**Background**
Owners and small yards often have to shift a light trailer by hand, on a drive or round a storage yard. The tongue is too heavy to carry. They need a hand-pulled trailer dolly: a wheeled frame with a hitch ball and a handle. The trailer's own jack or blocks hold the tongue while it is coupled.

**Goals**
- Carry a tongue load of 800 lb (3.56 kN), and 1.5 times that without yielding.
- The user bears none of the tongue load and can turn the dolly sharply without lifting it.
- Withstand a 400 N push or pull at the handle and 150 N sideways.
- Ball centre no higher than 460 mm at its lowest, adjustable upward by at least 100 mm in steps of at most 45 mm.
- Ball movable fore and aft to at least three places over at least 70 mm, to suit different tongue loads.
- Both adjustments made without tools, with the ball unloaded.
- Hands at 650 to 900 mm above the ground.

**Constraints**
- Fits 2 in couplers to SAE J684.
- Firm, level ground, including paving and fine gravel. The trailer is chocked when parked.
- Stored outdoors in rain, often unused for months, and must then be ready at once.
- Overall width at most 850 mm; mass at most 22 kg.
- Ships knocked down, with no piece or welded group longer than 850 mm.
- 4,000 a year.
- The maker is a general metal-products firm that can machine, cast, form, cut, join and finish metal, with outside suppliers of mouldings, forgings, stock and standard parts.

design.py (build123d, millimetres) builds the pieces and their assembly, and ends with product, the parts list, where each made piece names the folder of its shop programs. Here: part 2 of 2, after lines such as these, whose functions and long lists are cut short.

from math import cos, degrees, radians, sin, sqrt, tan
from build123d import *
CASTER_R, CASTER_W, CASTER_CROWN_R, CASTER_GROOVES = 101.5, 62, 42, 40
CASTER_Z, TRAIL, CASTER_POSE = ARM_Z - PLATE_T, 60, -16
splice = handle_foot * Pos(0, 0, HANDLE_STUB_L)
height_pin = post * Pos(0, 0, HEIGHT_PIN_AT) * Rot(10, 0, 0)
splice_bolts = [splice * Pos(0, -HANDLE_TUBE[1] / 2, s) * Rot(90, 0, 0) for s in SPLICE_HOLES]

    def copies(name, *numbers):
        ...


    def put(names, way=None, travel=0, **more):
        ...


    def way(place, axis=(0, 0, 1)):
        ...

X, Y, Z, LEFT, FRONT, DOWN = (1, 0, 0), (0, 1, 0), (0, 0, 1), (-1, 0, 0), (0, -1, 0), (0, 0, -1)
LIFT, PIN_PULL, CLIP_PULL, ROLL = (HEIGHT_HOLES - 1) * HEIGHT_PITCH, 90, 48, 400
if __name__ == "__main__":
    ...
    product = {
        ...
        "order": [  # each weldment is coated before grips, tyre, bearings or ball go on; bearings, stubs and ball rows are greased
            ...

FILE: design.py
            put("@axle"), put("@base frame", Z, 60),
            put(copies("Washer", 1, 2), Z, 10), put(copies("Axle bolt", 1, 2), Z, 70), put(copies("Lock nut", 1, 2), DOWN, 20),
            put(copies("Washer", 3, 4), Y, 10), put(copies("Axle bolt", 3, 4), Y, 70), put(copies("Lock nut", 3, 4), FRONT, 20),
            # the caster's nuts are held under its plate while the bolts are screwed in from above
            put("@caster", DOWN, 20), *(put(copies(name, *numbers), out, 30) for name in ("Washer", "Lock nut") for numbers, out in (((5, 6), LEFT), ((7, 8), X))),
            put(copies("Caster bolt", 1, 2, 3, 4), Z, 30),
            *(step for n, (name, out) in enumerate((("@left wheel", LEFT), ("@right wheel", X)), 1) for step in (
                put(f"Axle washer-{2 * n}", out, 120), put(name, out, 120), put(f"Axle washer-{2 * n - 1}", out, 20), put(f"Split pin-{n}", in_place="opened"))),
            *(step for part, washers, bolts in (("Splice bar-1", (9, 10), (1, 2)), ("@handle", (11, 12), (3, 4))) for step in (
                put(part, way(splice), 90), put(copies("Washer", *washers), way(splice_bolts[0]), 10),
                put(copies("Spring washer", *bolts), way(splice_bolts[0]), 10), put(copies("Splice bolt", *bolts), way(splice_bolts[0]), 30))),
            put("@outer post", Z, 60), put(copies("Saddle pin", 1, 2), X, PIN_PULL), put(copies("Saddle clip", 1, 2), Z, CLIP_PULL),
            put("@inner post", Z, 190), put("Height pin-1", X, PIN_PULL), put("Height clip-1", way(height_pin), CLIP_PULL),
        ],
        "show": [
            {"move": {"height clip": CLIP_PULL}, "seconds": 0.3}, {"move": {"height pin": PIN_PULL}, "seconds": 0.6}, {"move": {"lift": LIFT}, "seconds": 1},
            {"move": {"height pin": 0}, "seconds": 0.6}, {"move": {"height clip": 0}, "seconds": 0.3},
            {"move": {"swivel": 90 - CASTER_POSE, "lower row": 90 - CASTER_POSE}, "seconds": 1}, {"move": {"roll": ROLL, "caster wheel": degrees(ROLL / CASTER_R)}, "seconds": 2},
        ],
    }
